**Kick-off: two-wheeled remote-controlled brick vehicle**

Our construction range needs a fast, showy vehicle for builders of nine and up. It runs on two wheels with nothing else on the floor, carries its body between them, and steers by driving the wheels at different speeds, down to spinning on the spot. We plan 20,000 kits a year at a middle price: cost matters, but so does play value.

**Must fit the range**
- 8 mm grid. Beams fill 8 mm layers. Pin holes are 4.9 mm, with counterbores 6 mm wide and 0.7 mm deep. Cross axles are 4.8 mm across with 1.8 mm arms.
- Our existing two-channel 38 kHz infrared handset drives it.
- Electrics are 9 V, from household batteries that any shop sells.

**Targets**
- No larger than 360 mm wide, 220 mm long and 205 mm high.
- Under 750 g with batteries.
- At least 1.2 m/s on a hard, level indoor floor.
- Two hours of steady driving on one set of batteries.
- The wheels lean at least 20 degrees from upright. Marketing wants the stance to be seen across a shop.
- The builder assembles it and takes it apart by hand. No single pin or axle should need more than 50 N.
- A wheel held by a child must not overheat anything. Toy standards EN 71-1 and EN 62115 apply.

**How we make things**
We mould construction toys and have our own toolroom. Our presses take no moulding longer than 150 mm, and no tool may run more than 300,000 shots a year. Our benches can pre-assemble the powered units; everything else goes into bags for the builder. Pieces should be useful in other models, so anything special to this vehicle has to earn its tool.

The designer's answer:

**What keeps the body down**

With two wheels on the floor, the motors' reaction acts on the body. A trailing skid would carry it, but the brief forbids a third contact. Active balancing needs a tilt sensor and fast control, and falls over when switched off. I let the body hang as a pendulum, with its mass centre below the hub line.

Its resistance is small, so the heaviest load goes lowest. Six AA cells weigh 6 × 23 = 138 g and lie 65 mm below the hubs. I estimate the hanging body at 415 g, with its mass centre 18 mm below the hubs. It can then resist 0.415 × 9.81 × 0.018 = 0.073 N m. The cells alone account for 138 × 65 / 415 = 22 mm of that drop, so with the cells at hub height the body would be top-heavy.

AA cells also settle the running time. Steady driving takes about 0.5 A, at which an alkaline AA gives roughly 1.5 Ah, or three hours. AAA cells would last about one, and a 9 V block less.

**Leaning wheels on a square grid**

The wheels can lean with their tops in or out. The hubs stand 91 mm high, and each wheel sits 88 mm along its drive axis from the motor's rear pin. With tops in, that pin drops to 56 mm, and a 33.4 mm battery box under the motors would clear the floor by only a few millimetres. The floor contact also lies 34 mm outboard of the wheel bearing. With tops out, the pin rises to 126 mm, the box hangs 9 mm clear, and the floor's push passes about 4 mm from the bearing's centre. Tops out it is.

The angle comes from the grid. A hanger hole 48 mm along the drive axis and 80 mm below it must land 40 mm from the centre plane, with the rear pin at 28 mm. That closes at 23.6 degrees. Angle connectors moulded to this angle join level and sloping parts, in one chain at the front and one at the rear. Short beams bridge the chain joints, T beams carry the 11-hole hangers, and cross beams tie the hangers at the battery box.

**Driving 182 mm wheels**

At 1.2 m/s the wheels turn at about 126 rpm. I choose a flat 9 V motor of 5,500 rpm and planetary stages of 1 + 48/12 = 5 to 1. One stage gives 1,100 rpm, and three give 44 rpm or 0.4 m/s. Two give 220 rpm, which is 2.1 m/s unloaded.

Each drive is rated at 0.14 N m, and at 0.4 N m stalled on a full 9 V. At stall each second-stage sun tooth carries 0.4 / 5 / (3 × 0.0036) = 7.4 N, about 17 MPa on a 3 mm wide, 0.6 module tooth. Nylon suns and ring run against acetal planets.

The body limits acceleration, not the motors. Reaching 2.1 m/s in 3 s takes 0.65 × 0.7 × 0.091 = 0.041 N m, plus about 0.01 for spinning up the wheels. That uses some 0.05 of the body's 0.073 N m and pitches it by about 40 degrees, before any scrub. The controller therefore ramps each output over 3 s, for stopping and reversing too.

Hanging the wheel on the drive axle alone would leave 40 mm of cross axle in bending. A side scrub of 1 N at the floor would tilt it over 4 degrees. A snapped turntable takes the weight and tilt instead, and the axle only turns the wheel. The nylon disc is 21.4 mm in a 21.8 mm acetal recess, because nylon swells in room air. The axle goes in last and fills most of the bore into which the turntable's barbs would spring. They need 0.4 mm to let go, and the drafted bore leaves them just under that, so on nominal sizes they stay caught by only about 0.02 mm. Moulding tolerances can use that up, so the bore must be narrowed.

**A hoop from small pieces**

A one-piece rim is longer than our presses take and serves no other model. Each hoop is 48 acetal track links of 12.2 mm pitch. They fold freely one way, as a track must round a sprocket. Bent the other way into a hoop, they meet on heels. A load between spokes can flatten some joints only by sharpening others, and the heels stop that.

Six spokes, in two hubs 8 mm apart, hold every eighth link. Each is an eight-module axle, a joiner, an axle pin, one or two short pins, a five-hole beam and a thin beam, all useful elsewhere. With the body level, the vehicle runs on the links' outer edges, with its contacts about 179 mm apart. The hinges' knuckles clear the floor by only about 0.1 mm, and touch first once the body pitches.

**Materials and tools**

Beams, spoke hubs and housings are ABS, which is stiff and holds size. Pins, axles and links are acetal, which springs and slides. All are injection moulded. Beams and housings have draft, and the thick beams have pockets between their holes. The links need 96 × 20,000 / 8 = 240,000 shots from eight impressions, the busiest tool. Pins 2 and 3 also get eight, and common beams, joiners and long axles four. The 20 spacers need at least two, for 200,000 shots. The longest moulding is the 13-hole beam, at 103 mm.

Cell contacts are stamped from steel, nickel-plated and pressed into slots; coil springs soldered to them meet the minus ends. Motors, switch, fuses, sockets, grommets and screws are bought.

**Wiring and protection**

The receiver's sensor looks straight up, so no heading is favoured. Everything electric rides on the body, so there are no slip rings. Ready-made leads pass their plugs through the housing windows, and a grommet takes any pull. The supply plug has three poles and the motor plugs two, so supply and motor cannot be swapped. The two motor plugs are alike, and the builder must tell left from right. Two outlets on top lie in parallel with the motor sockets.

A held motor draws about 1.2 A from cells. With both wheels held, the cells give 2.1 A in all, or only 1.05 A each, at which a 1.1 A fuse might never trip. Each motor's fuse therefore trips at 0.8 A, and lies in silicone on the can so that heat trips it sooner. It holds 0.4 A, against 0.25 A in steady driving; the rest allows for the can's warmth. At the rated 0.14 N m a motor takes about 0.55 A, so the fuse may cut out in hard driving. Worn cells may give a held motor less than 0.8 A, and then only the can's heat trips it. Before release, tests on fresh and worn cells must show that the fuse keeps a held motor cool and still carries steady driving. A second fuse guards the battery.

**Order of building**

We assemble motors, receiver and battery box. The builder joins the chains, pins receiver and motors between them, adds the brackets, then works outward layer by layer and plugs in three leads. Each wheel is built on its turntable top and clicked on, and its drive axle is pushed in. Cells change through two snap covers, without tools.

**Check against the brief**

- Size: met, at 325 × 192 × 182 mm over the links, within 360 × 220 × 205.
- Mass: about 650 g against 750, met on estimate; to be weighed.
- Speed: 2.1 m/s unloaded; to be tested on the floor.
- Running time: about three hours estimated; to be tested.
- Lean: met, 23.6 degrees as the vehicle stands in the shop. During a full ramp the body pitches by about 40 degrees and the lean falls to about 18, less what drag takes. That is under the 20 asked, and I have to ask marketing whether it counts. If it does, a slower ramp or a lower mass centre must keep the pitch under 31 degrees.
- Grid and 9 V supply: met, with 8 mm layers, 4.9 mm holes, 6 × 0.7 mm counterbores, 4.8 mm axles with 1.8 mm arms, and six 1.5 V cells.
- Handset: the sensor takes 38 kHz, but the controller, regulator and motor bridges aren't drawn on the board yet. They must be laid out, and the controller programmed for both channels and the ramps. Infrared reception is to be tested.
- Steering: each wheel has its own motor and output, so it can spin on the spot once the bridges are laid out; response under the ramps is to be tested.
- Hand forces: to be tested. I expect up to 31 N on a pin. The drive axle passes three grips of 10 to 14 N, so up to 42 N. It ends flush with the outer hub, so that hub must be stripped off before fingers can hold the axle.
- Held wheel and toy standards: to be tested. On fresh cells the fuse trips 0.4 A below the held current, and 0.25 A below it when both wheels are held.
- Press length and shots: met, at 103 mm of 150 and 240,000 of 300,000.
- Price: not costed. The costing must also show whether the angle connector, special to this vehicle, earns its tool.

Some weak spots stay open. A kerb, a slope of several degrees or a hard shove can turn the body right over. The box's corner swings at 87 mm radius, so it clears the floor. A pitched body also turns lean into toe: at 40 degrees of pitch the wheels toe by about 16 degrees and scrub. Even at a friction of 0.2 this adds about 0.2 × 0.65 × 9.81 × tan 16° × 0.091 = 0.033 N m. With the ramp's 0.05 that exceeds the body's 0.073, so a full ramp can turn it over. The mass centre must be lower, or the ramp more than twice as long, which lengthens the stop too. That drag is the first thing to measure. There is no brake, so a ramped stop from full speed takes about 3 m. I have to ask marketing whether that stop, and a body that kerbs overturn, will do; if not, the battery box must weigh more, as its corner has only 4 mm left to swing lower.

The drive axle's section is fixed by the grid. At 0.3 N m, a stall on alkaline cells, it sees about 36 MPa in shear, close to yield. At the full 0.4 N m it could take a permanent twist. Before release, the controller's 1.8 A limit must drop below a held motor's 1.2 A, yet stay well above the 0.8 A that trips its fuse, or the axle needs a stronger material.

design.py (build123d, millimetres) builds the pieces and their assembly, and ends with product, the parts list, where each made piece names the folder of its shop programs. Its other words: bodies: what moves as one, the first standing still; joins: how the copies of a body hold; joints: a tree, each at 0 in the pose drawn; couples: gears, screws, belts and cables; rolls: how it runs on the floor; cables: drawn only; order: each copy with the way it comes from, and how far; show: about six seconds of the product at work; along: threaded on before the wire is fixed; yearly: how many are made in a year; spec: the ratings, loads, sizes and flows of such a product; drives: what moves each axis. Part 1 of 2:

FILE: design.py
"""Two-wheeled remote-controlled brick vehicle: two canted hoops of track links, each on its own gearmotor, with the body hanging between them."""

from functools import cache
from math import acos, atan2, cos, degrees, hypot, radians, sin, tan

from build123d import *


# Brick system: beams, pins and cross axles mate with all others of the 8 mm pin-and-beam standard
PITCH = 8
PLAY = 0.1  # each element is this much short of its room at each face
BEAM_W = 7.4
BEAM_T = PITCH - 2 * PLAY
THIN_T = BEAM_T / 2
HOLE_D = 4.9
RECESS_D, RECESS_H = 6, 0.7  # counterbore for a pin's collar or lip
POCKET_R, POCKET_W, POCKET_H = 3.6, 5.2, 2.9  # waisted pocket between two holes
AXLE_D, AXLE_ARM = 4.8, 1.8
AXLE_PLAY, LAND_L, LAND_W = 0.06, 1, 0.8  # a cross hole clears its axle all round, but for two opposite lands
GRIP, HAND_GRIP = 0.04, 0.03  # interference of press fits, and of those lands and a pin's friction pads, about 10 N each; brick moulds hold these faces to 0.005
PIN_D, PIN_BORE = 4.8, 2.8
COLLAR_D, COLLAR_H = 5.8, 0.7
LIP_D, LIP_ARC, LIP_IN, LIP_OUT = 5.2, 50, 25, 35  # a lip is ramped both ways, by these degrees, so that fingers push a pin in and pull it out
SLIT_W, SLIT_L, PAD_L = 1.4, 6.4, 5.8
SLOT_W, SLOT_L = 1.2, 6  # lets the middle of a long pin spring
ARM_D = 7.2  # round arms of connectors
JOINER_D, HUB_D = 6.8, 9
ARM_FLOOR, ARM_END = PITCH / 2, 1.5 * PITCH - PLAY
KNUCKLE_SLANT = 0.15
KNUCKLES = [ARM_FLOOR + k * (ARM_END - ARM_FLOOR) / 3 for k in range(4)]  # windows that let the plates form slanted cross holes
BUSH_WAIST, BUSH_FLANGE = 6.6, 1.2
STUD_D, STUD_H, STUD_BORE = 4.8, 1.8, 3
DRAFT = 0.6
WALL = 1.5

# Frame. Along each drive axis, u runs outward from the motor's rear pin hole and w upward, square to it
KNEE_X = 3.5 * PITCH  # the motor's rear pin
TIE_X = 1.5 * PITCH  # the receiver's pins
BOX_PIN_X = 5 * PITCH
SIDE_PIN_U, STEM_U, BRACKET_U, EAR_U, TURNTABLE_U, TRIANGLE_U, WHEEL_U = (n * PITCH for n in range(5, 12))
HANGER_DROP = 10 * PITCH  # from the drive axis down the hanger to the battery box's pin
CANT = degrees(acos((BOX_PIN_X - KNEE_X) / hypot(STEM_U, HANGER_DROP)) - atan2(HANGER_DROP, STEM_U))  # 23.6, closes the frame on the grid
SIN, COS = sin(radians(CANT)), cos(radians(CANT))

# Track link: x along the hoop, y across it, z outward from the hinge line
LINKS, SPOKES = 48, 6
LINK_PITCH, LINK_W, PLATE_L = 12.2, 38, 11
PLATE_TOP, PLATE_T, LINK_BOTTOM = -2, 1.3, -5
CLEAT_X, CLEAT_W = 2.9, 1.1
BAR_D, HOOK_BORE, HOOK_MOUTH, HOOK_R = 2.6, 2.7, 2.35, 2.6
WEB_IN, WEB_OUT, CHEEK_IN, CHEEK_OUT = 3.6, 5.1, 5.3, 7
CHEEK_R, LINK_TOP, NOTCH_X = 1.9, 3.1, -3.2
# Links fold freely round a sprocket, knuckles inward. Bent back, as in these hoops, they meet on heels that take up the hinge's play
STOP_IN, STOP_OUT, STOP_TOP, STOP_BITE = 5.4, 6.9, -2.6, 0.03
HOOP_R = LINK_PITCH / 2 / tan(radians(180 / LINKS))  # to the middle of a link
HUB_Z = (HOOP_R + PLATE_TOP) * COS + LINK_W / 2 * SIN
KNEE_Z = HUB_Z + WHEEL_U * SIN
BOX_PIN_Z = KNEE_Z - STEM_U * SIN - HANGER_DROP * COS
SPOKE_R, SLEEVE_R, RIM_R = 4.5 * PITCH, 8.5 * PITCH, 10 * PITCH  # to the middle of spoke, sleeve and rim beam
TRIANGLE_X, TRIANGLE_WEB, TRIANGLE_EYE = 1.75 * PITCH, 10, 2.6
WHEEL_ANGLE = {1: 30, -1: 210}
CLOSING = 45  # slant at which a hoop's last link is hooked on

# Turntable, about its middle
TABLE_TEETH, TABLE_MODULE, TABLE_GEAR_T = 28, 1, 4.4
DISC_D, DISC_BACK, DISC_FRONT = 21.4, -4.1, -2
DISC_SWELL = 0.2  # room in the top's recess for the nylon disc to swell in room air
SPIGOT_D, SPIGOT_BORE, SPIGOT_END = 7.8, 5.4, 4
BARB_D, BARB_AT, BARB_W = 8.8, 2.7, 3
RUN = 0.2  # clearance of moulded running fits
TABLE_RIM_D, TABLE_RIM_END, TOP_EAR_W = 25, 3.8, 7

# Gearmotor, about its rear pin hole; z is u, y is w
MOTOR_R, FLAT_X, FLAT_W = 19.8, 19.9, 14
MOTOR_REAR, SEAM, TONGUE_END, MOTOR_FRONT = -3, 32, 25, 43.9
TONGUE_TIP, CAP_FACE = 9, 1.3
GROOVES, GROOVE_H = ((24, 33), (41, 50), (59, 69)), 0.4  # degrees from the side flat
CHAMFER, CHIN = 1, 25  # below the lug the rear face leans forward by CHIN degrees
LUG_REAR, LUG_TIP, LUG_ROOT = -4.2, 6, 11.6
LATCH_W, LATCH_H, LATCH_Y = 4.5, 1.1, 17.1  # slot at the top of the rear face
NOTCH_W, NOTCH_L = 10, 3.5  # shallow step above it
BOSS_IN = 12.95  # inner end of the side pin holes
CATCH_Z, CATCH_L, CATCH_W, CATCH_Y, CATCH_H = 18.6, 2, 2.6, 2, 0.55
HOOK_IN, HOOK_OUT, HOOK_W = 16.85, 18.2, 7.2
LABEL, LABEL_Z, LABEL_H = 10, 10, 0.3
LEAD_Y = -10.3
CAN_D, CAN_L, CAN_FRONT = 32, 19.5, 24.2
SHAFT_D, SHAFT_L, SHAFT_FLAT, NOSE_D, NOSE_H = 2, 9.3, 0.3, 6.4, 1.2
PEG_X, PEG_D, TAB_X, TAB_W, TAB_L = 8.5, 2, 8, 2.4, 3
MODULE, SUN, PLANET, RING, PLANETS, BACKLASH = 0.6, 12, 18, 48, 3, 0.15
STAGE = 1 + RING / SUN
ORBIT = MODULE * (SUN + PLANET) / 2
GEAR_T, CARRIER_T, CARRIER_D, POST_D = 3, 1.5, 23.5, 2.8
STAGE_1 = CAN_FRONT + WALL + PLAY
STAGE_2 = STAGE_1 + GEAR_T + CARRIER_T + 2 * RUN
OUTPUT_Z = STAGE_2 + GEAR_T + RUN
OUTPUT_D, BEARING_OD = 7.4, 10
RING_R, RING_RIB, RING_END = 16.7, 18.1, 39
RING_SEAT = SIDE_PIN_U - BEAM_W / 2

# Receiver, about the middle of its pin holes
RX_HALF = 2 * PITCH - PLAY
RX_BOTTOM, RX_SEAM, DECK, SHOULDER, DOME = -4.2, 4, 13.6, 23.2, 29  # heights
DOME_EAVES, DOME_KNEE, DOME_RIDGE = 24.5, (4.6, 27.8), 1.2
OUTLET, OUTLET_MOUTH, OUTLET_R, OUTLET_KEYS = (12.6, 6.2), (9.8, 3.8), 2.2, (7, 7.4)
OUTLETS = [(side * PITCH, 1.5 * PITCH) for side in (-1, 1)]
BLADE_X, BLADE_W, BLADE_T, TAIL_W, TAIL_L = 3.2, 2, 0.8, 1.2, 3
BLADES = [(x + way * BLADE_X, y) for x, y in OUTLETS for way in (-1, 1)]
SKYLIGHT, SKYLIGHT_H = 12.4, 4.4  # opening under the window
TANG_W, TANG_BARB, TANG_TIP = 4, 0.45, 1.1  # the window's two snap arms
TANG_Z = DECK - SKYLIGHT_H - RUN
BOARD, BOARD_T, BOARD_R = 28.2, 1.6, 1
RX_SCREWS = [(side * 10.5, 6.6) for side in (-1, 1)]
TAIL_HOLE, POLE_HOLE, SENSOR_HOLE = 1.6, 1, 0.8
SCREW_D, PILOT_D, CLEAR_D, BOSS_D = 2.2, 1.7, 2.4, 4.4
SOCKET, SOCKET_PITCH, PLUG = (7.4, 5.8, 7), 2.5, (5.7, 4.1, 7.8)  # JST XH with two poles
SOCKET_OFFSET = 0.5  # an XH socket's body stands off its row of pins, away from its keyway
SOCKETS = {"left": (-9.5, -2.5, -90), "right": (9.5, -2.5, 90), "supply": (0, 7.7, 180)}
POLES = {"left": 2, "right": 2, "supply": 3}  # the supply's wider plug fits neither motor socket; its middle pole is empty
SENSOR, SENSOR_LENS, SENSOR_LEAD, SENSOR_PITCH = (5, 7, 2.8), 2, (0.5, 0.3), 2.54  # Vishay Minicast
SENSOR_Y, SENSOR_H, SENSOR_BEND = -12, 16.5, 1.3  # its leads are bent so that it looks straight up, over the shoulders
PLUG_END = RX_SEAM - 1.9 - PLUG[2]

# Battery box, about its middle
BOX_L, BOX_W, BOX_H = 11 * PITCH - 2 * PLAY, 7 * PITCH - 2 * PLAY, 33.4
BOX_Z = BOX_PIN_Z - PITCH
WEB, SEAT = 0.6, BOX_H / 2 - WALL  # half the middle floor; where the covers lie
CELL_D, CELL_L, CELL_PITCH = 14.3, 50.3, 14.6  # IEC LR6
STRIP_T, DIMPLE_D, DIMPLE_H = 0.3, 2.8, 0.8  # contact plates
CONTACT_W, CONTACT_TOP, TAG_W, TAG_TOP, TAG_HOLE = 12.8, 5, 2.6, 7.1, 1.2  # for one cell, heights from its axis
TOOTH, TOOTH_BITE, TOOTH_L, TOOTH_AT = 0.3, 0.15, 1.5, (-4.5, -2)  # two barbs on each edge cut into the slot's ends
COIL_D, COIL_WIRE, COIL_TURNS, COIL_FREE, COIL_L = 5.5, 0.5, 3, 8.8, 5.2  # 4 N on a cell of 49.2, 6 N on one of 50.5
CONTACT_X = (DIMPLE_H + CELL_L + COIL_L) / 2  # the plates' faces
JAW_T, JAW_GAP = 1.2, 6.6  # the gap passes a spring or a cell's pip, and holds a reversed cell 0.5 off the dimple
BACKING, BACKING_PITCH = 1, 3.6  # ribs behind a plate
SIGN, SIGN_W, SIGN_H, PLUS_X, MINUS_X = 6, 1.2, 0.25, 20, 12  # polarity signs in the floor
BAY_X, ROOM_Y = CONTACT_X + STRIP_T + BACKING, BOX_W / 2 - WALL
BAY_Y = -ROOM_Y + 3 * CELL_PITCH + 0.4
CELLS_Y, CELLS_WAY = [-ROOM_Y + 0.2 + (k + 0.5) * CELL_PITCH for k in range(3)], (1, -1, 1)  # and the end at which each has its plus
RIBS_Y = [y + CELL_PITCH / 2 for y in CELLS_Y[:2]]
BRIDGES, ENDS = ((1, RIBS_Y[0]), (-1, RIBS_Y[1])), ((1, CELLS_Y[2]), (-1, CELLS_Y[0]))  # end of the bay, and y
CELL_Z = WEB + CELL_D / 2
COVER_X, COVER_RIB = BOX_L / 2 - WALL - 0.3, 4
LOOP_W, LOOP_L, LOOP_T, LOOP_BAR, LOOP_X = 14, 10.5, 1.2, 2, BOX_L / 2 - WALL  # a cover's two latch loops lie outside the end walls
NIB_W, NIB_L, NIB_H = 8, 2.8, 0.7  # the case's catches for them
SWITCH, LEVER, THROW = (12.7, 6.9, 8), (4, 3, 4), 4
PARTITION = 1.1
SWITCH_X, SWITCH_Y, SWITCH_PINS = -7, (BAY_Y + PARTITION + ROOM_Y) / 2, 4.7
SLIDER_T, SLIDER_W, SLIDER_Y = 3.2, 6.6, 31.7
SLIDER_Z = WEB + SWITCH[2] + 0.4 + SLIDER_T / 2
EXIT_X, EXIT_Z = 16, -7
LEAD_WINDOW, WINDOW_R = (10.4, 5.4), 1  # passes the plug of a ready-made lead
GROMMET_RIM, GROMMET_BARB, GROMMET_END = 1, 0.5, 1.9
WIRE_WAYS, WAY_D = [(36, -7), (-36, -7)], 4  # holes in the middle floor
MOTOR_FUSE_D, BATTERY_FUSE_D, FUSE_T, FUSE_LEADS, FUSE_REACH, LEAD_D = 7.4, 8.9, 2.6, 5.1, 8.5, 0.5
FUSE_TURN, FUSE_TRIM = 60, 3  # the motor's fuse lies on the can, its free lead cut short and away from the capacitor
SLEEVE_D, SLEEVE_L = 1.8, 4  # heat-shrink over that lead's joint
WIRE_D, CORE_PITCH, LEAD_DROP = 1.2, 1.3, 32

ON = (Align.CENTER, Align.CENTER, Align.MIN)
UNDER = (Align.CENTER, Align.CENTER, Align.MAX)
CUT, KEEP = Mode.SUBTRACT, Mode.INTERSECT
SLOPE = tan(radians(DRAFT))


# ---------------------------------------------------------------- features that many pieces share

def lifted(z):
    return Plane.XY.offset(z)


def box_between(x0, x1, y0, y1, z0, z1):
    return Solid.make_box(abs(x1 - x0), abs(y1 - y0), abs(z1 - z0), Plane((min(x0, x1), min(y0, y1), min(z0, z1))))


def drafted_box(x0, x1, y0, y1, z0, z1, draft=DRAFT):
    """A block of full size at z0 that narrows toward z1."""
    with BuildPart() as block:
        with BuildSketch(lifted(z0)):
            with Locations(((x0 + x1) / 2, (y0 + y1) / 2)):
                Rectangle(abs(x1 - x0), abs(y1 - y0))
        extrude(amount=z1 - z0, taper=draft)
    return block.part


def drafted_round(d, z0, z1, draft=DRAFT):
    """A round of diameter d at z0 that narrows toward z1."""
    plane = Plane((0, 0, z0), x_dir=(1, 0, 0), z_dir=(0, 0, z1 - z0))
    return Solid.make_cone(d / 2, d / 2 - abs(z1 - z0) * tan(radians(draft)), abs(z1 - z0), plane)


def turned(*points):
    """The solid of revolution about z through (radius, z) points."""
    with BuildPart() as body:
        with BuildSketch(Plane.XZ):
            with BuildLine():
                Polyline(*points, close=True)
            make_face()
        revolve(axis=Axis.Z)
    return body.part


@cache
def cross(play=0.0):
    """Section of the standard cross axle, or with play of its hole."""
    with BuildSketch() as section:
        Rectangle(AXLE_D + 1, AXLE_ARM + play)
        Rectangle(AXLE_ARM + play, AXLE_D + 1)
        Circle((AXLE_D + play) / 2, mode=KEEP)
    return section.sketch


@cache
def axle_hole(length, short_at=None):
    """Cross hole from z = 0 up. Two lands pinch the arms that lie along x: all along in a thin sleeve, and only about z = short_at in a stiff hub."""
    start, land = (0, length) if short_at is None else (short_at - LAND_L / 2, LAND_L)
    with BuildPart() as hole:
        extrude(cross(AXLE_PLAY), amount=length)
        with BuildSketch(lifted(start)):
            Rectangle(AXLE_D + 1, LAND_W)
            Circle((AXLE_D - HAND_GRIP) / 2, mode=CUT)
        extrude(amount=land, mode=CUT)
    return hole.part


@cache
def axle_stub(length, both_ends=False):
    """Cross axle from z = 0 up, with a lead-in at its tip."""
    r, lead = AXLE_D / 2, 0.5
    foot = [(r - lead, 0), (r + lead, 2 * lead)] if both_ends else [(r + lead, 0)]
    with BuildPart() as stub:
        extrude(cross(), amount=length)
        add(turned((0, 0), *foot, (r + lead, length - 2 * lead), (r - lead, length), (0, length)), mode=KEEP)
    return stub.part


@cache
def pin_hole(length=BEAM_T, both_ends=True):
    """Standard pin hole about z = 0, with its counterbores."""
    r, wide, end, step = HOLE_D / 2, RECESS_D / 2, length / 2, length / 2 - RECESS_H
    mouth = [(r, step - 0.3), (r + 0.04, step), (wide - 0.05, step), (wide + 0.02, end)]
    foot = [(x, -z) for x, z in reversed(mouth)] if both_ends else [(r, -end)]
    return turned((0, -end), *foot, *mouth, (0, end))


def pin_bore(length):
    """The hollow of a pin, from z = 0 up."""
    return drafted_round(PIN_BORE, 0, length, -DRAFT)


@cache
def pin_end(modules, collar=COLLAR_H):
    """One end of a friction pin, from z = 0 up: collar, shank with two friction pads, split tip with two lips."""
    r, pad, lip, tip = PIN_D / 2, (HOLE_D + HAND_GRIP) / 2, LIP_D / 2, modules * PITCH - PLAY
    middle, foot = PITCH / 2, tip - RECESS_H  # the lip rises where the hole opens into its counterbore
    crest = [(lip, foot + (lip - pad) / tan(radians(LIP_OUT))), (lip, tip - (lip - r) / tan(radians(LIP_IN)))]
    with BuildPart() as end:
        add(turned((0, 0), (COLLAR_D / 2, 0), (COLLAR_D / 2, collar), (r, collar), (r, tip), (0, tip)))
        for angle in (0, 180):  # lips and friction pads
            with BuildSketch(Plane.XZ.rotated((0, 0, angle - LIP_ARC / 2))):
                Polygon((r - 0.3, tip - PAD_L - 0.5), (pad, tip - PAD_L), (pad, foot), *crest, (r, tip), (r - 0.3, tip), align=None)
                if modules > 1:
                    Polygon((r - 0.3, middle - 2), (pad, middle - 1.5), (pad, middle + 1.5), (r - 0.3, middle + 2), align=None)
            revolve(axis=Axis.Z, revolution_arc=LIP_ARC)
        add(pin_bore(tip), mode=CUT)
        with BuildSketch(Plane.XZ):
            with Locations((0, tip)):
                SlotOverall(2 * SLIT_L, SLIT_W, rotation=90)
            if modules > 1:
                with Locations((0, middle)):
                    SlotOverall(SLOT_L, SLOT_W, rotation=90)
        extrude(amount=LIP_D, both=True, mode=CUT)
    return end.part


@cache
def beam_pocket():
    with BuildPart() as pocket:
        with BuildSketch(lifted(BEAM_T / 2)) as waist:
            Rectangle(PITCH / 2, POCKET_W)
            with GridLocations(PITCH, 0, 2, 1):
                Circle(POCKET_R, mode=CUT)
            fillet(waist.vertices(), 0.25)
        extrude(amount=-POCKET_H, taper=2 * DRAFT)
        mirror(about=Plane.XY)
    return pocket.part


def row(count):
    return [(k - (count - 1) / 2) * PITCH for k in range(count)]


def beam(*runs, thickness=BEAM_T):
    """A beam of straight runs (holes, middle x, middle y, angle); its holes lie along z."""
    places = [Location((x, y, 0), (0, 0, angle)) for _, x, y, angle in runs]
    holes = {tuple(round(v, 3) + 0.0 for v in (at * Pos(x, 0)).position) for at, run in zip(places, runs) for x in row(run[0])}
    with BuildPart() as part:
        with BuildSketch() as outline:
            for at, run in zip(places, runs):
                with Locations(at):
                    SlotCenterToCenter((run[0] - 1) * PITCH, BEAM_W)
            if corners := [v for v in outline.vertices() if all(abs(abs(c % PITCH - PITCH / 2) - (PITCH - BEAM_W) / 2) < 0.01 for c in (v.X, v.Y))]:
                fillet(corners, 0.2)
        extrude(amount=thickness / 2, taper=DRAFT)
        mirror(about=Plane.XY)
        with Locations(*sorted(holes)):
            add(pin_hole(thickness), mode=CUT)
        if thickness == BEAM_T:
            with Locations(*[at * Pos(x, 0) for at, run in zip(places, runs) for x in row(run[0] - 1)]):
                add(beam_pocket(), mode=CUT)
    return part.part


@cache
def barrel(d=BEAM_W):
    end = d / 2 - SLOPE * BEAM_T / 2
    return turned((0, -BEAM_T / 2), (end, -BEAM_T / 2), (d / 2, 0), (end, BEAM_T / 2), (0, BEAM_T / 2))


def along_x(angle=0):
    """Turns a feature's z to lie in the xy plane, at that angle from x."""
    return Rot(0, 0, angle) * Plane.YZ.location


@cache
def shoulder():
    """The round seat of a stub on a barrel, along x, with a drafted face."""
    reach = PITCH / 2 - PLAY
    with BuildPart() as seat:
        with Locations(along_x()):
            Cylinder(ARM_D / 2, reach, align=ON)
        with BuildSketch(Plane.XZ):
            Polygon((0, -reach), (reach - 0.1, -reach), (reach, 0), (reach - 0.1, reach), (0, reach), align=None)
        extrude(amount=ARM_D, both=True, mode=KEEP)
    return seat.part


def gear_outline(teeth, module, tip=None, root=None, thinner=BACKLASH / 2, phase=0):
    """Involute teeth of 20 degrees; with phase 0 a tooth points along x."""
    pitch = module * teeth / 2
    base, tip, root = pitch * cos(radians(20)), tip or pitch + module, root or pitch - 1.25 * module

    def involute(r):
        return tan(a := acos(min(base / r, 1))) - a

    def point(k, r, side):
        a = radians(360 / teeth * (k + phase)) + side * (radians(90 / teeth) - thinner / 2 / pitch + involute(pitch) - involute(r))
        return r * cos(a), r * sin(a)

    foot = max(base, root)
    edges = []
    for k in range(teeth):
        for side in (-1, 1):
            edges.append(Edge.make_three_point_arc(*(point(k, r, side) for r in (foot, (2 * foot + tip) / 3, tip))))
            if root < base:
                edges.append(Edge.make_line(point(k, root, side), point(k, foot, side)))
        edges += [Edge.make_line(point(k, tip, -1), point(k, tip, 1)), Edge.make_line(point(k, root, 1), point(k + 1, root, -1))]
    return Face(Wire(edges))


def toothed(z0, z1, *args, **kwargs):
    return Solid.extrude(Pos(0, 0, z0) * gear_outline(*args, **kwargs), (0, 0, z1 - z0))


# ---------------------------------------------------------------- kit elements

def make_beam_3():
    return beam((3, 0, 0, 0))


def make_beam_5():
    return beam((5, 0, 0, 0))


def make_beam_7():
    return beam((7, 0, 0, 0))


def make_beam_11():
    return beam((11, 0, 0, 0))


def make_beam_13():
    return beam((13, 0, 0, 0))


def make_thin_beam_4():
    return beam((4, 0, 0, 0), thickness=THIN_T)


def make_thin_beam_5():
    return beam((5, 0, 0, 0), thickness=THIN_T)


def make_t_beam():
    return beam((3, 0, 0, 0), (3, 0, -PITCH, 90))


def make_h_beam():
    return beam((3, 0, PITCH, 0), (3, 0, -PITCH, 0), (3, 0, 0, 90))


def axle(modules):
    length = modules * PITCH - 2 * PLAY
    with BuildPart() as part:
        with Locations((0, 0, -length / 2)):
            add(axle_stub(length, both_ends=True))
    return part.part


def make_axle_2():
    return axle(2)


def make_axle_4():
    return axle(4)


def make_axle_8():
    return axle(8)


def pin(modules):
    """Friction pin with its collar at z = 0; one module lies below it, the rest above."""
    with BuildPart() as part:
        add(pin_end(modules - 1))
        add(pin_end(1), rotation=(180, 0, 0))
    return part.part


def make_pin_2():
    return pin(2)


def make_pin_3():
    return pin(3)


def axle_pin(modules):
    """One module of axle below z = 0, friction pin above."""
    with BuildPart() as part:
        add(pin_end(modules - 1, RECESS_H))
        Cylinder(COLLAR_D / 2, RECESS_H, align=ON)
        add(axle_stub(PITCH - PLAY), rotation=(180, 0, 0))
    return part.part


def make_axle_pin_2():
    return axle_pin(2)


def make_axle_pin_3():
    return axle_pin(3)


def make_bush_pin():
    r, waist, end = ARM_D / 2, BUSH_WAIST / 2, PLAY - PITCH
    with BuildPart() as part:
        add(pin_end(2))
        add(turned((0, 0), (r, 0), (r, -BUSH_FLANGE), (waist, -BUSH_FLANGE - 0.4), (waist, end + BUSH_FLANGE + 0.4), (r, end + BUSH_FLANGE), (r, end), (0, end)))
        with Locations((0, 0, end)):
            add(axle_hole(-end - BUSH_FLANGE), mode=CUT)
        with BuildSketch(Plane.XZ):  # lets the bush spring on an axle
            with Locations((0, end / 2)):
                SlotOverall(PITCH / 2, 1, rotation=90)
        extrude(amount=ARM_D, both=True, mode=CUT)
    return part.part


def make_eye_pin():
    with BuildPart() as part:
        add(barrel())
        add(shoulder())
        with Locations(along_x() * Pos(0, 0, PITCH / 2)):
            add(pin_end(1))
            Cylinder(COLLAR_D / 2, 1, align=UNDER)
        add(pin_hole(), mode=CUT)
    return part.part


def make_spacer():
    with BuildPart() as part:
        add(barrel())
        add(pin_hole(), mode=CUT)
    return part.part


def make_slotted_sleeve():
    length = 2 * PITCH - 2 * PLAY
    with BuildPart() as part:
        Cylinder(BEAM_W / 2, length)
        add(pin_hole(length), mode=CUT)
        with BuildSketch(Plane.XZ):
            SlotOverall(PITCH, SLOT_W, rotation=90)
        extrude(amount=BEAM_W, both=True, mode=CUT)
    return part.part


def make_joiner():
    length = 2 * PITCH - 2 * PLAY
    with BuildPart() as part:
        Cylinder(JOINER_D / 2, length)
        chamfer(part.edges().filter_by(GeomType.CIRCLE), 0.15)
        with Locations((0, 0, -length / 2)):
            add(axle_hole(length), mode=CUT)
    return part.part


@cache
def knuckle_windows():
    """A slanted cross hole along x is formed by the plates themselves, through three windows on alternate sides."""
    half, top, sill = (AXLE_D - HAND_GRIP) / 2, PITCH / 2, 1.9
    with BuildPart() as windows:
        with BuildSketch(Plane.XZ):
            for start, end, way in zip(KNUCKLES, KNUCKLES[1:], (1, -1, 1)):
                corners = [(start, 0), (end, 0), (end + KNUCKLE_SLANT, way * top), (start - KNUCKLE_SLANT, way * top)]
                Polygon(*corners[::way], align=None)
        extrude(amount=top, both=True)
        with BuildSketch(Plane.YZ):  # the side walls stay
            with PolarLocations(0, 2):
                Polygon((half, 0), (half + 0.07, -sill), (top + 1, -sill), (top + 1, sill), (half + 0.07, sill), align=None)
        extrude(amount=2 * PITCH, mode=CUT)
    return windows.part


def socket_arms(angles, windowed, hub_d=BEAM_W):
    """A barrel along z with round arms, each with a blind cross hole one module deep."""
    with BuildPart() as part:
        add(barrel(hub_d))
        with Locations(*[along_x(a) * Rot(0, 0, 90) for a in angles]):
            add(turned((0, 0.5), (ARM_D / 2, 0.5), (ARM_D / 2, ARM_END - 0.1), (0, ARM_END)))
        with Locations(*[along_x(a) * Pos(0, 0, ARM_FLOOR) for a in angles]):
            add(axle_hole(PITCH), mode=CUT)
        for angle in windowed:
            add(knuckle_windows(), rotation=(0, 0, angle), mode=CUT)
    return part.part


CONNECTOR_ARMS, HUB_ARMS = (0, 180 + CANT), (0, 120, 240)


def make_angle_connector():
    with BuildPart() as part:
        add(socket_arms(CONNECTOR_ARMS, CONNECTOR_ARMS[1:]))
        add(pin_hole(), mode=CUT)
    return part.part


def make_spoke_hub():
    with BuildPart() as part:
        add(socket_arms(HUB_ARMS, HUB_ARMS, HUB_D))
        with Locations((0, 0, -BEAM_T / 2)):
            add(axle_hole(BEAM_T, BEAM_T / 2), mode=CUT)  # keyed to the drive axle
        for way in (-1, 1):  # lead-in
            add(drafted_round(AXLE_D + 0.6, way * BEAM_T / 2, way * (BEAM_T / 2 - 1), 10), mode=CUT)
    return part.part


def axle_hub(*angles):
    with BuildPart() as part:
        add(barrel())
        for angle in angles:
            add(shoulder(), rotation=(0, 0, angle))
            with Locations(along_x(angle) * Pos(0, 0, PITCH / 2 - 0.5)):
                add(axle_stub(PITCH + 0.5 - PLAY))
        add(pin_hole(), mode=CUT)
    return part.part


def make_single_axle_hub():
    return axle_hub(0)


def make_twin_axle_hub():
    return axle_hub(0, 180)


def make_triangle():
    r, span = BEAM_W / 2, 2 * PITCH
    with BuildPart() as part:
        with BuildSketch() as outline:
            SlotCenterToCenter(2 * span, BEAM_W)
            with Locations((0, span / 2 + 0.5)):
                SlotCenterToCenter(span - 1, BEAM_W, rotation=90)
            fillet([v for v in outline.vertices() if hypot(abs(v.X) - r, v.Y - r) < 0.01], TRIANGLE_WEB)
        extrude(amount=THIN_T / 2, both=True)
        with Locations((-r - 1, r + 1), (r + 1, r + 1)):
            Cylinder(TRIANGLE_EYE / 2, THIN_T, mode=CUT)
        with Locations((0, 0), (0, PITCH)):
            add(pin_hole(THIN_T), mode=CUT)
        with Locations(*[(x, 0, -THIN_T / 2) for x in row(5) if x], (0, span, -THIN_T / 2)):
            add(axle_hole(THIN_T, THIN_T / 2), mode=CUT)
    return part.part


def make_track_link():
    hinge, under = LINK_PITCH / 2, PLATE_TOP - PLATE_T
    with BuildPart() as side:  # web with its hook, and cheek that carries the bar
        for corners in ([(NOTCH_X, WEB_IN), (hinge + 3, WEB_IN), (hinge + 3, WEB_OUT), (NOTCH_X, WEB_OUT)],
                        [(-hinge - 3, CHEEK_IN), (-1.9, CHEEK_IN), (-3, CHEEK_OUT), (-hinge - 3, CHEEK_OUT)],
                        [(NOTCH_X, WEB_IN + 0.5), (-1, WEB_IN + 0.5), (-2.9, CHEEK_OUT - 0.5), (NOTCH_X, CHEEK_OUT - 0.5)]):
            with BuildSketch() as plan:
                Polygon(*corners, align=None)
            extrude(amount=LINK_TOP + 0.5, taper=1)
            extrude(plan.sketch, amount=under + 0.3)
        with BuildSketch(Plane.XZ):
            with BuildLine():
                heel = (-hinge - CHEEK_R * cos(radians(30)), CHEEK_R * sin(radians(30)))
                ThreePointArc((-hinge, -CHEEK_R), (-hinge - CHEEK_R, 0), heel)
                Polyline(heel, (-hinge - 0.4, LINK_TOP - 0.4), (-hinge + 0.6, LINK_TOP), (-2, LINK_TOP), (0, LINK_TOP - 0.8), (2, LINK_TOP - 0.8),
                         (3, LINK_TOP), (hinge - 1.8, LINK_TOP), (hinge, 0), (hinge, -HOOK_R), (-PLATE_L / 2 + 0.1, -HOOK_R), (-PLATE_L / 2 + 0.1, -CHEEK_R), (-hinge, -CHEEK_R))
            make_face()
            with Locations((hinge, 0)):
                Circle(HOOK_R)
                Circle(HOOK_BORE / 2, mode=CUT)
                Polygon((-HOOK_MOUTH / 2, 0), (HOOK_MOUTH / 2, 0), (HOOK_MOUTH / 2, 1.3), (2, LINK_TOP), (-2, LINK_TOP), (-HOOK_MOUTH / 2, 1.3), align=None, mode=CUT)
        extrude(amount=-CHEEK_OUT - 1, mode=KEEP)
    with BuildPart() as part:
        with BuildSketch(lifted(PLATE_TOP)):
            Rectangle(PLATE_L, LINK_W)
            with Locations((NOTCH_X, 0)):  # the neighbour's hooks dip in here
                Rectangle(PLATE_L, 2 * CHEEK_IN, align=(Align.MAX, Align.CENTER), mode=CUT)
        extrude(amount=-PLATE_T)
        with BuildSketch(lifted(under)):  # cleats and rings on the inner face
            with GridLocations(2 * CLEAT_X, LINK_W / 2 + CHEEK_IN + 0.3, 2, 2):
                Rectangle(CLEAT_W, LINK_W / 2 - CHEEK_IN - 1.3)
            with GridLocations(0, 2 * PITCH, 1, 2):
                Circle(ARM_D / 2 + 0.05)
            with GridLocations(2 * CLEAT_X - 2, 0, 2, 1):
                Rectangle(CLEAT_W, 1.5 * PITCH)
        extrude(amount=LINK_BOTTOM - under)
        bend = radians(360 / LINKS)
        heel_x = hinge + (hinge - PLATE_L / 2) / cos(bend) + STOP_BITE
        for y in (STOP_IN, -STOP_OUT):  # each heel bears on the next link's end
            with BuildSketch(Plane.XZ.offset(y)):
                Polygon((-PLATE_L / 2, LINK_BOTTOM), *[(heel_x + z * tan(bend), z) for z in (LINK_BOTTOM, STOP_TOP)], (-PLATE_L / 2, STOP_TOP), align=None)
            extrude(amount=STOP_OUT - STOP_IN)
        add(side.part)
        add(side.part.mirror(Plane.XZ))
        with Locations(Location((-hinge, 0, 0), (90, 0, 0))):
            Cylinder(BAR_D / 2, 2 * CHEEK_IN + 1)
        with GridLocations(0, 2 * PITCH, 1, 2):
            Cylinder(HOLE_D / 2, -2 * LINK_BOTTOM, mode=CUT)
    return part.part


def ear(width, root, centre):
    """A turntable's ear, BEAM_T thick along x, from z = root to round about z = centre."""
    way = 1 if centre > root else -1
    r = width / 2 - SLOPE * abs(centre - root)
    with BuildPart() as part:
        with BuildSketch(Plane.YZ):
            with BuildLine():
                Polyline((-r, centre), (-width / 2, root), (width / 2, root), (r, centre))
                ThreePointArc((r, centre), (0, centre + way * r), (-r, centre))
            make_face()
        extrude(amount=BEAM_T / 2, both=True)
    return part.part


def make_turntable_base():
    r, bore = SPIGOT_D / 2, SPIGOT_BORE / 2
    with BuildPart() as part:
        add(turned((bore, DISC_BACK), (DISC_D / 2, DISC_BACK), (DISC_D / 2, DISC_FRONT - 0.3), (DISC_D / 2 - 0.3, DISC_FRONT), (r, DISC_FRONT),
                   (r - 0.07, SPIGOT_END - 0.3), (r - 0.3, SPIGOT_END), (bore + 0.09, SPIGOT_END)))
        with BuildPart():  # two barbs snap behind the top's hub
            add(turned((bore + 0.3, BARB_AT), (BARB_D / 2, BARB_AT), (BARB_D / 2, BARB_AT + 0.3), (r - 0.3, SPIGOT_END), (bore + 0.3, SPIGOT_END)))
            Box(BARB_D + 1, BARB_W + 0.2, 3 * SPIGOT_END, mode=KEEP)
        for angle in (-36, 36):  # slits that free the barbs' arms
            add(drafted_box(-r - 1, r + 1, -0.55, 0.55, SPIGOT_END, DISC_FRONT), rotation=(0, 0, angle), mode=CUT)
        with BuildSketch(lifted(DISC_BACK)):  # windows under the barbs
            Circle(r + 1.2)
            Circle(r, mode=CUT)
            Rectangle(DISC_D, BARB_W + 0.4, mode=KEEP)
        extrude(amount=DISC_FRONT - DISC_BACK, mode=CUT)
        with GridLocations(0, 2 * PITCH, 1, 2):
            add(ear(BEAM_W, DISC_BACK, -PITCH))
        with Locations(*[Pos(0, y, -PITCH) * along_x() for y in (-PITCH, PITCH)]):
            add(pin_hole(), mode=CUT)
    return part.part


def make_turntable_top():
    back, bore, recess = DISC_BACK + RUN, (SPIGOT_D + RUN) / 2, (DISC_D + DISC_SWELL + RUN) / 2
    front, hub_end = back + TABLE_GEAR_T, BARB_AT - PLAY
    with BuildPart() as part:
        add(toothed(back, front, TABLE_TEETH, TABLE_MODULE))
        add(turned((recess, front), (TABLE_RIM_D / 2, front), (TABLE_RIM_D / 2 - 0.1, TABLE_RIM_END), (recess + 0.1, TABLE_RIM_END)))
        with Locations((0, 0, front)):
            Cylinder(bore + WALL, hub_end - front, align=ON)
        with GridLocations(0, 2 * PITCH, 1, 2):
            add(ear(TOP_EAR_W, front, PITCH))
        with Locations((0, 0, DISC_FRONT + PLAY)):
            Cylinder(recess, PITCH, align=UNDER, mode=CUT)
        add(turned((0, DISC_FRONT), (bore + 0.4, DISC_FRONT), (bore + 0.05, DISC_FRONT + 0.5), (bore, hub_end), (0, hub_end)), mode=CUT)
        for way in (-1, 1):  # the ears are cored from behind
            add(drafted_box(-2.4, 2.4, way * (PITCH - 2), way * (PITCH + 2), DISC_FRONT, PITCH / 2), mode=CUT)
            with Locations(Pos(-BEAM_T / 2, way * PITCH, PITCH) * along_x()):
                add(axle_hole(BEAM_T, BEAM_T / 2), mode=CUT)
    return part.part


# ---------------------------------------------------------------- gearmotor

def motor_form(z, inset=0.0):
    """The barrel with its two side flats, from the seam to z; inset gives the room inside."""
    with BuildPart() as form:
        add(drafted_round(2 * (MOTOR_R - inset), SEAM, z))
        add(drafted_box(inset - FLAT_X, FLAT_X - inset, inset - FLAT_W / 2, FLAT_W / 2 - inset, SEAM, z))
    return form.part


def motor_grooves(z, grooves):
    """Shallow flutes along the barrel, from the seam to z."""
    with BuildPart() as flutes:
        with BuildSketch(lifted(SEAM)):
            for low, high in grooves:
                for middle in (low + high) / 2, 180 - (low + high) / 2:
                    for turn in (middle, middle + 180):
                        half = MOTOR_R * sin(radians(high - low) / 2)
                        with Locations(Rot(0, 0, turn) * Pos(MOTOR_R, 0)):
                            Polygon((-2, -half + 1.5), (1, -half - 0.5), (1, half + 0.5), (-2, half - 1.5), align=None)
        extrude(amount=z - SEAM, taper=-DRAFT)
        add(drafted_round(2 * (MOTOR_R - GROOVE_H), SEAM, z), mode=CUT)
    return flutes.part


def tongues(less=0.0):
    """Four tapered prisms in which the cap reaches back into the case."""
    with BuildPart() as prisms:
        for plane in (Plane.XZ, Plane.YZ):
            with BuildSketch(plane):
                root, tip = FLAT_W / 2 - 0.3 - less, TONGUE_TIP / 2 - less
                Polygon((-tip, TONGUE_END + less), (tip, TONGUE_END + less), (root, SEAM), (-root, SEAM), align=None)
            extrude(amount=FLAT_X + 1, both=True)
    return prisms.part


def side_pin_holes(z):
    length = FLAT_X - BOSS_IN + 0.5
    return [Rot(0, 0, a) * Pos(FLAT_X - length / 2, 0, z) * along_x() * pin_hole(length, both_ends=False) for a in (0, 180)]


def rear_end(inset=0.0):
    """What lies in front of the case's rear face, with its chamfer and its leaning lower half."""
    z, lean = MOTOR_REAR + inset, tan(radians(CHIN))
    r, knee = MOTOR_R - SLOPE * (SEAM - MOTOR_REAR) - CHAMFER - 0.4 * inset, -LUG_ROOT / 2 + 0.2 * inset - 0.3
    with BuildPart() as end:
        add(turned((0, z), (r, z), (r + 6, z + 6), (r + 6, SEAM), (0, SEAM)))
        with BuildSketch(Plane.YZ):
            Polygon((knee, z), (-30, z + lean * (30 + knee)), (-30, z - 1), (knee, z - 1), align=None)
        extrude(amount=30, both=True, mode=CUT)
    return end.part


@cache
def motor_room():
    floor, can_rear = MOTOR_REAR + WALL, CAN_FRONT - CAN_L
    with BuildPart() as room:
        add(motor_form(floor, WALL))
        add(rear_end(WALL), mode=KEEP)
        add(drafted_box(-BOSS_IN - 0.06, BOSS_IN + 0.06, -LUG_TIP / 2, LUG_TIP / 2, floor, LUG_REAR + 1.2))
        for way in (-1, 1):  # pin bosses, on which the can's rim bears
            add(drafted_box(way * (BOSS_IN - 0.04), way * (FLAT_X + 1), -BEAM_W / 2, BEAM_W / 2, LUG_REAR, can_rear), mode=CUT)
        with PolarLocations(0, 4, 45):  # ribs that centre the can
            add(drafted_box(CAN_D / 2 - 0.03, MOTOR_R, -0.6, 0.6, floor, can_rear + PITCH), mode=CUT)
    return room.part


def make_motor_case():
    with BuildPart() as part:
        add(motor_form(MOTOR_REAR))
        add(motor_grooves(MOTOR_REAR, GROOVES), mode=CUT)
        add(rear_end(), mode=KEEP)
        add(box_between(-NOTCH_W / 2, NOTCH_W / 2, MOTOR_R - 0.7, MOTOR_R, MOTOR_REAR, MOTOR_REAR + NOTCH_L), mode=CUT)
        with BuildPart():  # lug across the rear
            with BuildSketch(Plane.YZ):
                Polygon((-LUG_TIP / 2, LUG_REAR), (LUG_TIP / 2, LUG_REAR), (LUG_ROOT / 2, MOTOR_REAR), (LUG_ROOT / 2 + 0.1, 0), (-LUG_ROOT / 2 - 0.1, 0), (-LUG_ROOT / 2, MOTOR_REAR), align=None)
            extrude(amount=FLAT_X, both=True)
            add(drafted_box(-FLAT_X, FLAT_X, -FLAT_W, FLAT_W, SEAM, LUG_REAR), mode=KEEP)
        add(motor_room(), mode=CUT)
        add(tongues(), mode=CUT)
        add(side_pin_holes(0), mode=CUT)
        for way in (-1, 1):
            for y in (-CATCH_Y, CATCH_Y):  # windows for the cap's hooks
                add(box_between(way * HOOK_IN, way * FLAT_X, y - CATCH_W / 2 - PLAY, y + CATCH_W / 2 + PLAY, CATCH_Z - CATCH_L - RUN, CATCH_Z + RUN), mode=CUT)
            add(box_between(way * (FLAT_X - SLOPE * (SEAM - LABEL_Z) - LABEL_H), way * FLAT_X, -LABEL / 2, LABEL / 2, LABEL_Z - LABEL / 2, LABEL_Z + LABEL / 2), mode=CUT)
        with BuildSketch(lifted(MOTOR_REAR)):
            with Locations((0, LATCH_Y)):
                SlotOverall(LATCH_W, LATCH_H)
        extrude(amount=3 * WALL, taper=-DRAFT, mode=CUT)
        with BuildSketch(lifted(MOTOR_REAR)):  # the lead's window in the leaning face
            with Locations((0, LEAD_Y)):
                RectangleRounded(LEAD_WINDOW[0], LEAD_WINDOW[1] * cos(radians(CHIN)) + WALL * sin(radians(CHIN)), WINDOW_R)
        extrude(amount=CAN_FRONT - CAN_L - MOTOR_REAR, taper=-DRAFT, mode=CUT)
    return part.part


def make_motor_cap():
    ceiling, boss_end = MOTOR_FRONT - CAP_FACE, MOTOR_FRONT - BEAM_T + RECESS_H
    rim = MOTOR_R - CHAMFER
    with BuildPart() as hook:  # arm with two barbs that snap into the case's windows
        add(drafted_box(HOOK_IN, FLAT_X - 0.8, -HOOK_W / 2, HOOK_W / 2, RING_SEAT, CATCH_Z - CATCH_L))
        add(drafted_box(HOOK_OUT, FLAT_X, -HOOK_W, HOOK_W, TONGUE_END + PLAY, CATCH_Z - 2 * CATCH_L, -DRAFT), mode=CUT)
        for y in (-CATCH_Y, CATCH_Y):
            with BuildSketch(Plane.XZ.offset(y)):
                Polygon((HOOK_OUT - 0.5, CATCH_Z - CATCH_L), (HOOK_OUT - 0.05, CATCH_Z - CATCH_L), (HOOK_OUT + CATCH_H, CATCH_Z - 0.5), (HOOK_OUT + CATCH_H, CATCH_Z), (HOOK_OUT - 0.5, CATCH_Z), align=None)
            extrude(amount=CATCH_W / 2, both=True)
    with BuildPart() as quarters:  # sunk between the four bands that run on from the tongues
        with Locations((0, 0, SEAM)):
            Cylinder(MOTOR_R + 1, MOTOR_FRONT - SEAM, align=ON)
        add(drafted_round(2 * (MOTOR_R - GROOVE_H), SEAM, MOTOR_FRONT), mode=CUT)
        with PolarLocations(0, 2, 0, 180):
            add(drafted_box(-MOTOR_R - 2, MOTOR_R + 2, -FLAT_W / 2, FLAT_W / 2, SEAM, MOTOR_FRONT), mode=CUT)
    with BuildPart() as part:
        add(motor_form(MOTOR_FRONT))
        add(quarters.part, mode=CUT)
        add(turned((rim, MOTOR_FRONT), (rim + 4, MOTOR_FRONT), (rim + 4, MOTOR_FRONT - 4)), mode=CUT)
        with BuildPart():  # tongues
            add(motor_form(TONGUE_END))
            add(tongues(PLAY), mode=KEEP)
        add(drafted_round(2 * (MOTOR_R - WALL + SLOPE * (SEAM - TONGUE_END)), TONGUE_END, ceiling), mode=CUT)
        with PolarLocations(0, 2):
            add(drafted_box(BOSS_IN - 0.04, FLAT_X - 1.2, -BEAM_W / 2, BEAM_W / 2, ceiling + 0.2, RING_SEAT))
            add(hook.part)
        with PolarLocations(PITCH, 4):
            add(drafted_round(ARM_D, ceiling, boss_end))
        add(drafted_round(BEARING_OD, ceiling, OUTPUT_Z + CARRIER_T + PLAY))
        with Locations((0, 0, MOTOR_FRONT - BEAM_T / 2)):
            with PolarLocations(PITCH, 4):
                add(pin_hole(both_ends=False), mode=CUT)
        add(drafted_round(OUTPUT_D + RUN + 0.18, OUTPUT_Z, MOTOR_FRONT), mode=CUT)
        add(side_pin_holes(SIDE_PIN_U), mode=CUT)
    return part.part


def make_ring_gear():
    pitch, floor, teeth_end = MODULE * RING / 2, CAN_FRONT + WALL, STAGE_2 + GEAR_T - PLAY
    root = pitch + 1.25 * MODULE
    with BuildPart() as part:
        add(drafted_round(2 * RING_R, RING_SEAT, CAN_FRONT))
        add(drafted_round(2 * RING_R, RING_SEAT, RING_END, 2 * DRAFT))
        with PolarLocations(0, 4, 45):  # ribs that centre it in case and cap
            add(drafted_box(RING_R - 1, RING_RIB + PLAY, -0.8, 0.8, RING_SEAT, CAN_FRONT))
        add(toothed(floor, teeth_end, RING, MODULE, root, pitch - 0.75 * MODULE, -BACKLASH / 2, 0.5), mode=CUT)
        add(drafted_round(2 * root + 0.6, RING_END, teeth_end, 2 * DRAFT), mode=CUT)
        with Locations((0, 0, RING_SEAT)):  # notches that key it to the cap's pin bosses
            Box(2 * FLAT_X, BEAM_W + RUN, PITCH, align=ON, mode=CUT)
        with Locations((0, 0, CAN_FRONT)):
            Cylinder(NOSE_D / 2 + 0.05, WALL, align=ON, mode=CUT)
            with GridLocations(2 * PEG_X, 0, 2, 1):
                Cylinder(PEG_D / 2 - 0.05, WALL, align=UNDER)
    return part.part


def make_pinion():
    with BuildPart() as part:
        add(toothed(0, GEAR_T, SUN, MODULE))
        add(turned((0, 0), (SHAFT_D / 2 + 0.3, 0), ((SHAFT_D - GRIP) / 2, 0.3), ((SHAFT_D - GRIP) / 2, GEAR_T), (0, GEAR_T)), mode=CUT)
        add(box_between(-SHAFT_D / 2, SHAFT_D / 2, (SHAFT_D - GRIP) / 2 - SHAFT_FLAT, SHAFT_D / 2 + 0.4, 0, GEAR_T))  # bears on the shaft's flat
    return part.part


def make_planet():
    bore = (POST_D + RUN) / 2
    with BuildPart() as part:
        add(toothed(0, GEAR_T, PLANET, MODULE, phase=0.5))
        add(turned((0, 0), (bore + 0.3, 0), (bore, 0.3), (bore, GEAR_T - 0.3), (bore + 0.3, GEAR_T), (0, GEAR_T)), mode=CUT)
    return part.part


def carrier():
    """The plate on z = 0, with the planets' posts behind it."""
    r, end = POST_D / 2, -GEAR_T - PLAY
    with BuildPart() as part:
        Cylinder(CARRIER_D / 2, CARRIER_T, align=ON)
        with PolarLocations(ORBIT, PLANETS):
            add(turned((0, 0), (r, 0), (r, end + 0.3), (r - 0.3, end), (0, end)))
    return part.part


def make_sun_carrier():
    top = CARRIER_T + RUN + GEAR_T
    with BuildPart() as part:
        add(carrier())
        add(toothed(CARRIER_T, top, SUN, MODULE))
        Cylinder((SHAFT_D + RUN) / 2, top, align=ON, mode=CUT)  # runs on the motor's shaft
    return part.part


def make_output_carrier():
    top = MOTOR_FRONT - OUTPUT_Z
    with BuildPart() as part:
        add(carrier())
        add(drafted_round(OUTPUT_D + 0.18, CARRIER_T, top))
        with Locations((0, 0, top - BEAM_T - PLAY)):
            add(axle_hole(PITCH, LAND_L), mode=CUT)
    return part.part


def make_dc_motor():
    with BuildPart() as part:
        Cylinder(CAN_D / 2, CAN_L, align=UNDER)
        fillet(part.faces().sort_by(Axis.Z)[-1].edges(), 0.9)
        Cylinder(NOSE_D / 2, NOSE_H, align=ON)
        Cylinder(SHAFT_D / 2 + 0.02, CAN_L, mode=CUT)
        with GridLocations(2 * PEG_X, 0, 2, 1):
            Cylinder(PEG_D / 2, 3, align=UNDER, mode=CUT)
        with Locations((0, 0, -CAN_L)):
            Cylinder(NOSE_D / 2, 1, align=UNDER)
            with GridLocations(2 * TAB_X, 0, 2, 1):
                Box(0.4, TAB_W, TAB_L, align=UNDER)
    return part.part


def make_motor_shaft():
    with BuildPart() as part:
        with Locations((0, 0, SHAFT_L)):
            Cylinder(SHAFT_D / 2, SHAFT_L + CAN_L / 2 - 0.02, align=UNDER)
        chamfer(part.edges().group_by(Axis.Z)[-1], 0.2)
        add(box_between(-SHAFT_D, SHAFT_D, SHAFT_D / 2 - SHAFT_FLAT, SHAFT_D, STAGE_1 - CAN_FRONT, SHAFT_L), mode=CUT)
    return part.part


def make_capacitor():
    with BuildPart() as part:
        with Locations(along_x()):
            Cylinder(1.2, 4)
            fillet(part.edges().filter_by(GeomType.CIRCLE), 0.6)
            Cylinder(LEAD_D / 2, 2 * TAB_X - 0.4)
    return part.part


def fuse(d, trim=0):
    """Radial resettable fuse; the tip of its first lead is the origin, and it lies toward -y. The second lead is shorter by trim."""
    with BuildPart() as part:
        with Locations((-FUSE_LEADS / 2, -FUSE_REACH)):
            Cylinder(d / 2, FUSE_T)
        fillet(part.edges().filter_by(GeomType.CIRCLE), 0.8)
        for x, cut in ((0, 0), (-FUSE_LEADS, trim)):
            with Locations(Location((x, -cut, 0), (90, 0, 0))):
                Cylinder(LEAD_D / 2, FUSE_REACH - cut, align=ON)
    return part.part


def make_motor_fuse():
    return fuse(MOTOR_FUSE_D, FUSE_TRIM)


def make_battery_fuse():
    return fuse(BATTERY_FUSE_D)


def make_sleeve():
    """Shrunk on a lead below z = 0, and on the core that is soldered to it above."""
    with BuildPart() as part:
        Cylinder(SLEEVE_D / 2, SLEEVE_L)
        Cylinder(LEAD_D / 2, SLEEVE_L, mode=CUT)
        Cylinder(WIRE_D / 2, SLEEVE_L, align=ON, mode=CUT)
    return part.part


# ---------------------------------------------------------------- receiver

def socket_place(name):
    """Sockets hang under the board, mouth down."""
    x, y, angle = SOCKETS[name]
    return Pos(x, y, RX_SEAM) * Rot(0, 0, angle) * Rot(180, 0, 0)


def mouth_place(name):
    """The middle of a socket's body, and so of its plug and of the window round it."""
    return socket_place(name) * Pos(0, SOCKET_OFFSET)


def pole_row(poles):
    return [(k - (poles - 1) / 2) * SOCKET_PITCH for k in range(poles)]


def widened(width, poles):
    """A width of the two-pole socket or plug, for so many poles."""
    return width + (poles - 2) * SOCKET_PITCH


def receiver_pin_holes(y):
    length = RX_HALF - BOSS_IN + 0.5
    return [Pos(x, y * (RX_HALF - length / 2), 0) * along_x(y * 90) * pin_hole(length, both_ends=False) for x in (-TIE_X, TIE_X)]

def make_receiver_base():
    inner, floor = RX_HALF - WALL, RX_BOTTOM + WALL
    with BuildPart() as part:
        add(drafted_box(-RX_HALF, RX_HALF, -RX_HALF, RX_HALF, RX_SEAM, RX_BOTTOM))
        add(drafted_box(-inner, inner, -inner, inner, RX_SEAM, floor), mode=CUT)
        for x in (-1, 1):
            for y in (-1, 1):  # pin bosses, which carry the board's corners
                add(drafted_box(x * (TIE_X - BEAM_W / 2), x * (inner + 0.5), y * (BOSS_IN - 0.04), y * (inner + 0.5), floor, RX_SEAM))
                add(drafted_box(x * (TIE_X - 3), x * (TIE_X + 2.6), y * (BOSS_IN - 2), y * (BOSS_IN + 0.01), RX_SEAM, floor - 0.2), mode=CUT)  # room for the pin's lips
        add(receiver_pin_holes(1) + receiver_pin_holes(-1), mode=CUT)
        with Locations(*RX_SCREWS):
            add(drafted_round(BOSS_D + 0.4, floor, RX_SEAM))
            add(drafted_round(CLEAR_D + 0.2, RX_BOTTOM, RX_SEAM), mode=CUT)
        with BuildSketch(lifted(RX_BOTTOM)):  # windows for the three plugs
            for name, (_, _, angle) in SOCKETS.items():
                with Locations(tuple(mouth_place(name).position)[:2]):
                    RectangleRounded(widened(SOCKET[0], POLES[name]) + 0.8, SOCKET[1] + 0.8, 0.5, rotation=angle)
        extrude(amount=WALL, mode=CUT)
    return part.part


def make_receiver_shell():
    inner, roof, board_top = RX_HALF - WALL, DECK - WALL, RX_SEAM + BOARD_T
    edge = RX_HALF - SLOPE * (DECK - RX_SEAM)
    with BuildPart() as part:
        add(drafted_box(-RX_HALF, RX_HALF, -RX_HALF, RX_HALF, RX_SEAM, DECK))
        add(drafted_box(-inner, inner, -inner, inner, RX_SEAM, roof), mode=CUT)
        for way in (-1, 1):  # shoulders beside the window
            add(drafted_box(way * PITCH, way * edge, -edge, 0, DECK, SHOULDER))
            add(drafted_box(way * (PITCH + WALL), way * (edge - WALL), WALL - edge, -WALL, roof, SHOULDER - WALL), mode=CUT)
        with Locations(*[(x, PITCH / 2, DECK) for x in row(4)]):
            Cylinder(STUD_D / 2, STUD_H, align=ON)
        with Locations(*[(x, y - PITCH, SHOULDER) for x in (-TIE_X, TIE_X) for y in row(2)]):
            Cylinder(STUD_D / 2, STUD_H, align=ON)
            Cylinder(STUD_BORE / 2, STUD_H, align=ON, mode=CUT)
        with BuildSketch(lifted(DECK)):  # the two output sockets
            with Locations(*OUTLETS):
                RectangleRounded(*OUTLET, OUTLET_R)
                RectangleRounded(*OUTLET_KEYS, 0.5)
                RectangleRounded(*OUTLET_MOUTH, 0.6, mode=CUT)
                with GridLocations(BLADE_X, OUTLET_MOUTH[1] + 0.6, 2, 2):
                    Circle(0.9)
        extrude(amount=STUD_H)
        with Locations(*[(x, y, roof) for x, y in BLADES]):
            Box(BLADE_T + 0.3, BLADE_W + RUN, WALL, align=ON, mode=CUT)
        with Locations((0, -PITCH)):  # seat of the window's spigot
            seat, opening = SKYLIGHT / 2 + 1.3, SKYLIGHT / 2 + SLOPE * SKYLIGHT_H
            add(drafted_box(-seat, seat, -seat, seat, DECK, DECK - SKYLIGHT_H))
            add(drafted_box(-opening, opening, -opening, opening, DECK - SKYLIGHT_H, DECK), mode=CUT)
        with Locations(*RX_SCREWS):
            add(drafted_round(BOSS_D, roof, board_top))
            with Locations((0, 0, board_top)):
                Cylinder(PILOT_D / 2, roof + 0.3 - board_top, align=ON, mode=CUT)
    return part.part


def gable(half, drop=0.0):
    """The window's faceted roof, seen along y."""
    x, z = DOME_KNEE[0] * half / PITCH, DOME_KNEE[1] - drop
    with BuildSketch(Plane.XZ) as section:
        side = [(half + 0.3, 0), (half + 0.3, DOME_EAVES - drop), (x, z), (DOME_RIDGE, DOME - drop)]
        Polygon(*side, *[(-x, z) for x, z in reversed(side)], align=None)
    return section.sketch


def window_room():
    bore = SKYLIGHT / 2 - 1.1
    with BuildPart() as room:
        add(drafted_box(-bore, bore, -bore, bore, TANG_Z - TANG_TIP, DOME))
        extrude(gable(PITCH - 2, 2.2), amount=PITCH, both=True, mode=KEEP)
    return room.part


def make_receiver_window():
    """Dark polycarbonate that passes infrared."""
    half, spigot = PITCH - 2 * PLAY, (SKYLIGHT - RUN) / 2
    with BuildPart() as part:
        with BuildSketch(lifted(DECK)):
            RectangleRounded(2 * half, 2 * half, 1.6)
        extrude(amount=DOME - DECK + 1, taper=DRAFT)
        extrude(gable(half), amount=PITCH, both=True, mode=KEEP)
        with Locations((0, 0, DECK)):
            Box(2 * spigot, 2 * spigot, 2.5, align=UNDER)
        chamfer(part.edges().group_by(Axis.Z)[0], 0.3)
        add(box_between(-half, half, -TANG_W / 2 - 1, TANG_W / 2 + 1, TANG_Z, DECK), mode=CUT)
        with BuildPart():  # two arms snap under the seat
            with BuildSketch(Plane.XZ):
                tang = [(spigot - 0.1, TANG_Z - TANG_TIP), (SKYLIGHT / 2 + TANG_BARB, TANG_Z - 0.3), (SKYLIGHT / 2 + TANG_BARB, TANG_Z), (spigot, TANG_Z), (spigot, DECK)]
                Polygon(*tang, *[(-x, z) for x, z in reversed(tang)], align=None)
            extrude(amount=TANG_W, both=True)
            add(drafted_box(-half, half, -TANG_W / 2, TANG_W / 2, DECK, TANG_Z - TANG_TIP), mode=KEEP)
        add(window_room(), mode=CUT)
    return part.part


def make_receiver_board():
    with BuildPart() as part:
        with BuildSketch():
            RectangleRounded(BOARD, BOARD, BOARD_R)
            with Locations(*RX_SCREWS):
                Circle(CLEAR_D / 2, mode=CUT)
            with Locations(*BLADES):
                Circle(TAIL_HOLE / 2, mode=CUT)
            with Locations(*[tuple((socket_place(name) * Pos(x, 0)).position)[:2] for name in SOCKETS for x in pole_row(POLES[name])]):
                Circle(POLE_HOLE / 2, mode=CUT)
            with Locations((0, SENSOR_Y)), GridLocations(SENSOR_PITCH, 0, 3, 1):
                Circle(SENSOR_HOLE / 2, mode=CUT)
        extrude(amount=BOARD_T)
    return part.part


def blade_outline():
    """Corners (x, y, radius) of the output contact; its shoulder stands on the board at y = 0."""
    top = DECK + STUD_H - 0.4 - RX_SEAM - BOARD_T
    half = [(TAIL_W / 2, -TAIL_L, 0.4), (TAIL_W / 2, 0, 0), (BLADE_W / 2, 0, 0), (BLADE_W / 2, top, 0.6)]
    return half + [(-x, y, r) for x, y, r in reversed(half)]


def stamped_face(corners):
    with BuildSketch() as blank:
        Polygon(*[c[:2] for c in corners], align=None)
        for radius in {c[2] for c in corners} - {0}:
            fillet([v for v in blank.vertices() if any(r == radius and hypot(v.X - x, v.Y - y) < 1e-4 for x, y, r in corners)], radius)
    return blank.sketch


def make_output_contact():
    with BuildPart() as part:
        extrude(stamped_face(blade_outline()), amount=BLADE_T)
    return part.part


def make_infrared_sensor():
    """Its three leads stand in the board, whose top is z = 0."""
    (width, length, thick), (lead_w, lead_t) = SENSOR, SENSOR_LEAD
    with BuildPart() as part:
        with Locations((0, SENSOR_BEND, SENSOR_H)):
            Box(width + lead_w + 0.3, length, thick, align=(Align.CENTER, Align.MIN, Align.CENTER))
        with Locations((0, SENSOR_BEND + length - width / 2, SENSOR_H + thick / 2)):
            Sphere(SENSOR_LENS)
        with Locations((0, 0, SENSOR_H + lead_t / 2)), GridLocations(SENSOR_PITCH, 0, 3, 1):
            Box(lead_w, lead_t, SENSOR_H + TAIL_L, align=UNDER)
            Box(lead_w, SENSOR_BEND, lead_t, align=(Align.CENTER, Align.MIN, Align.MAX))
    return part.part
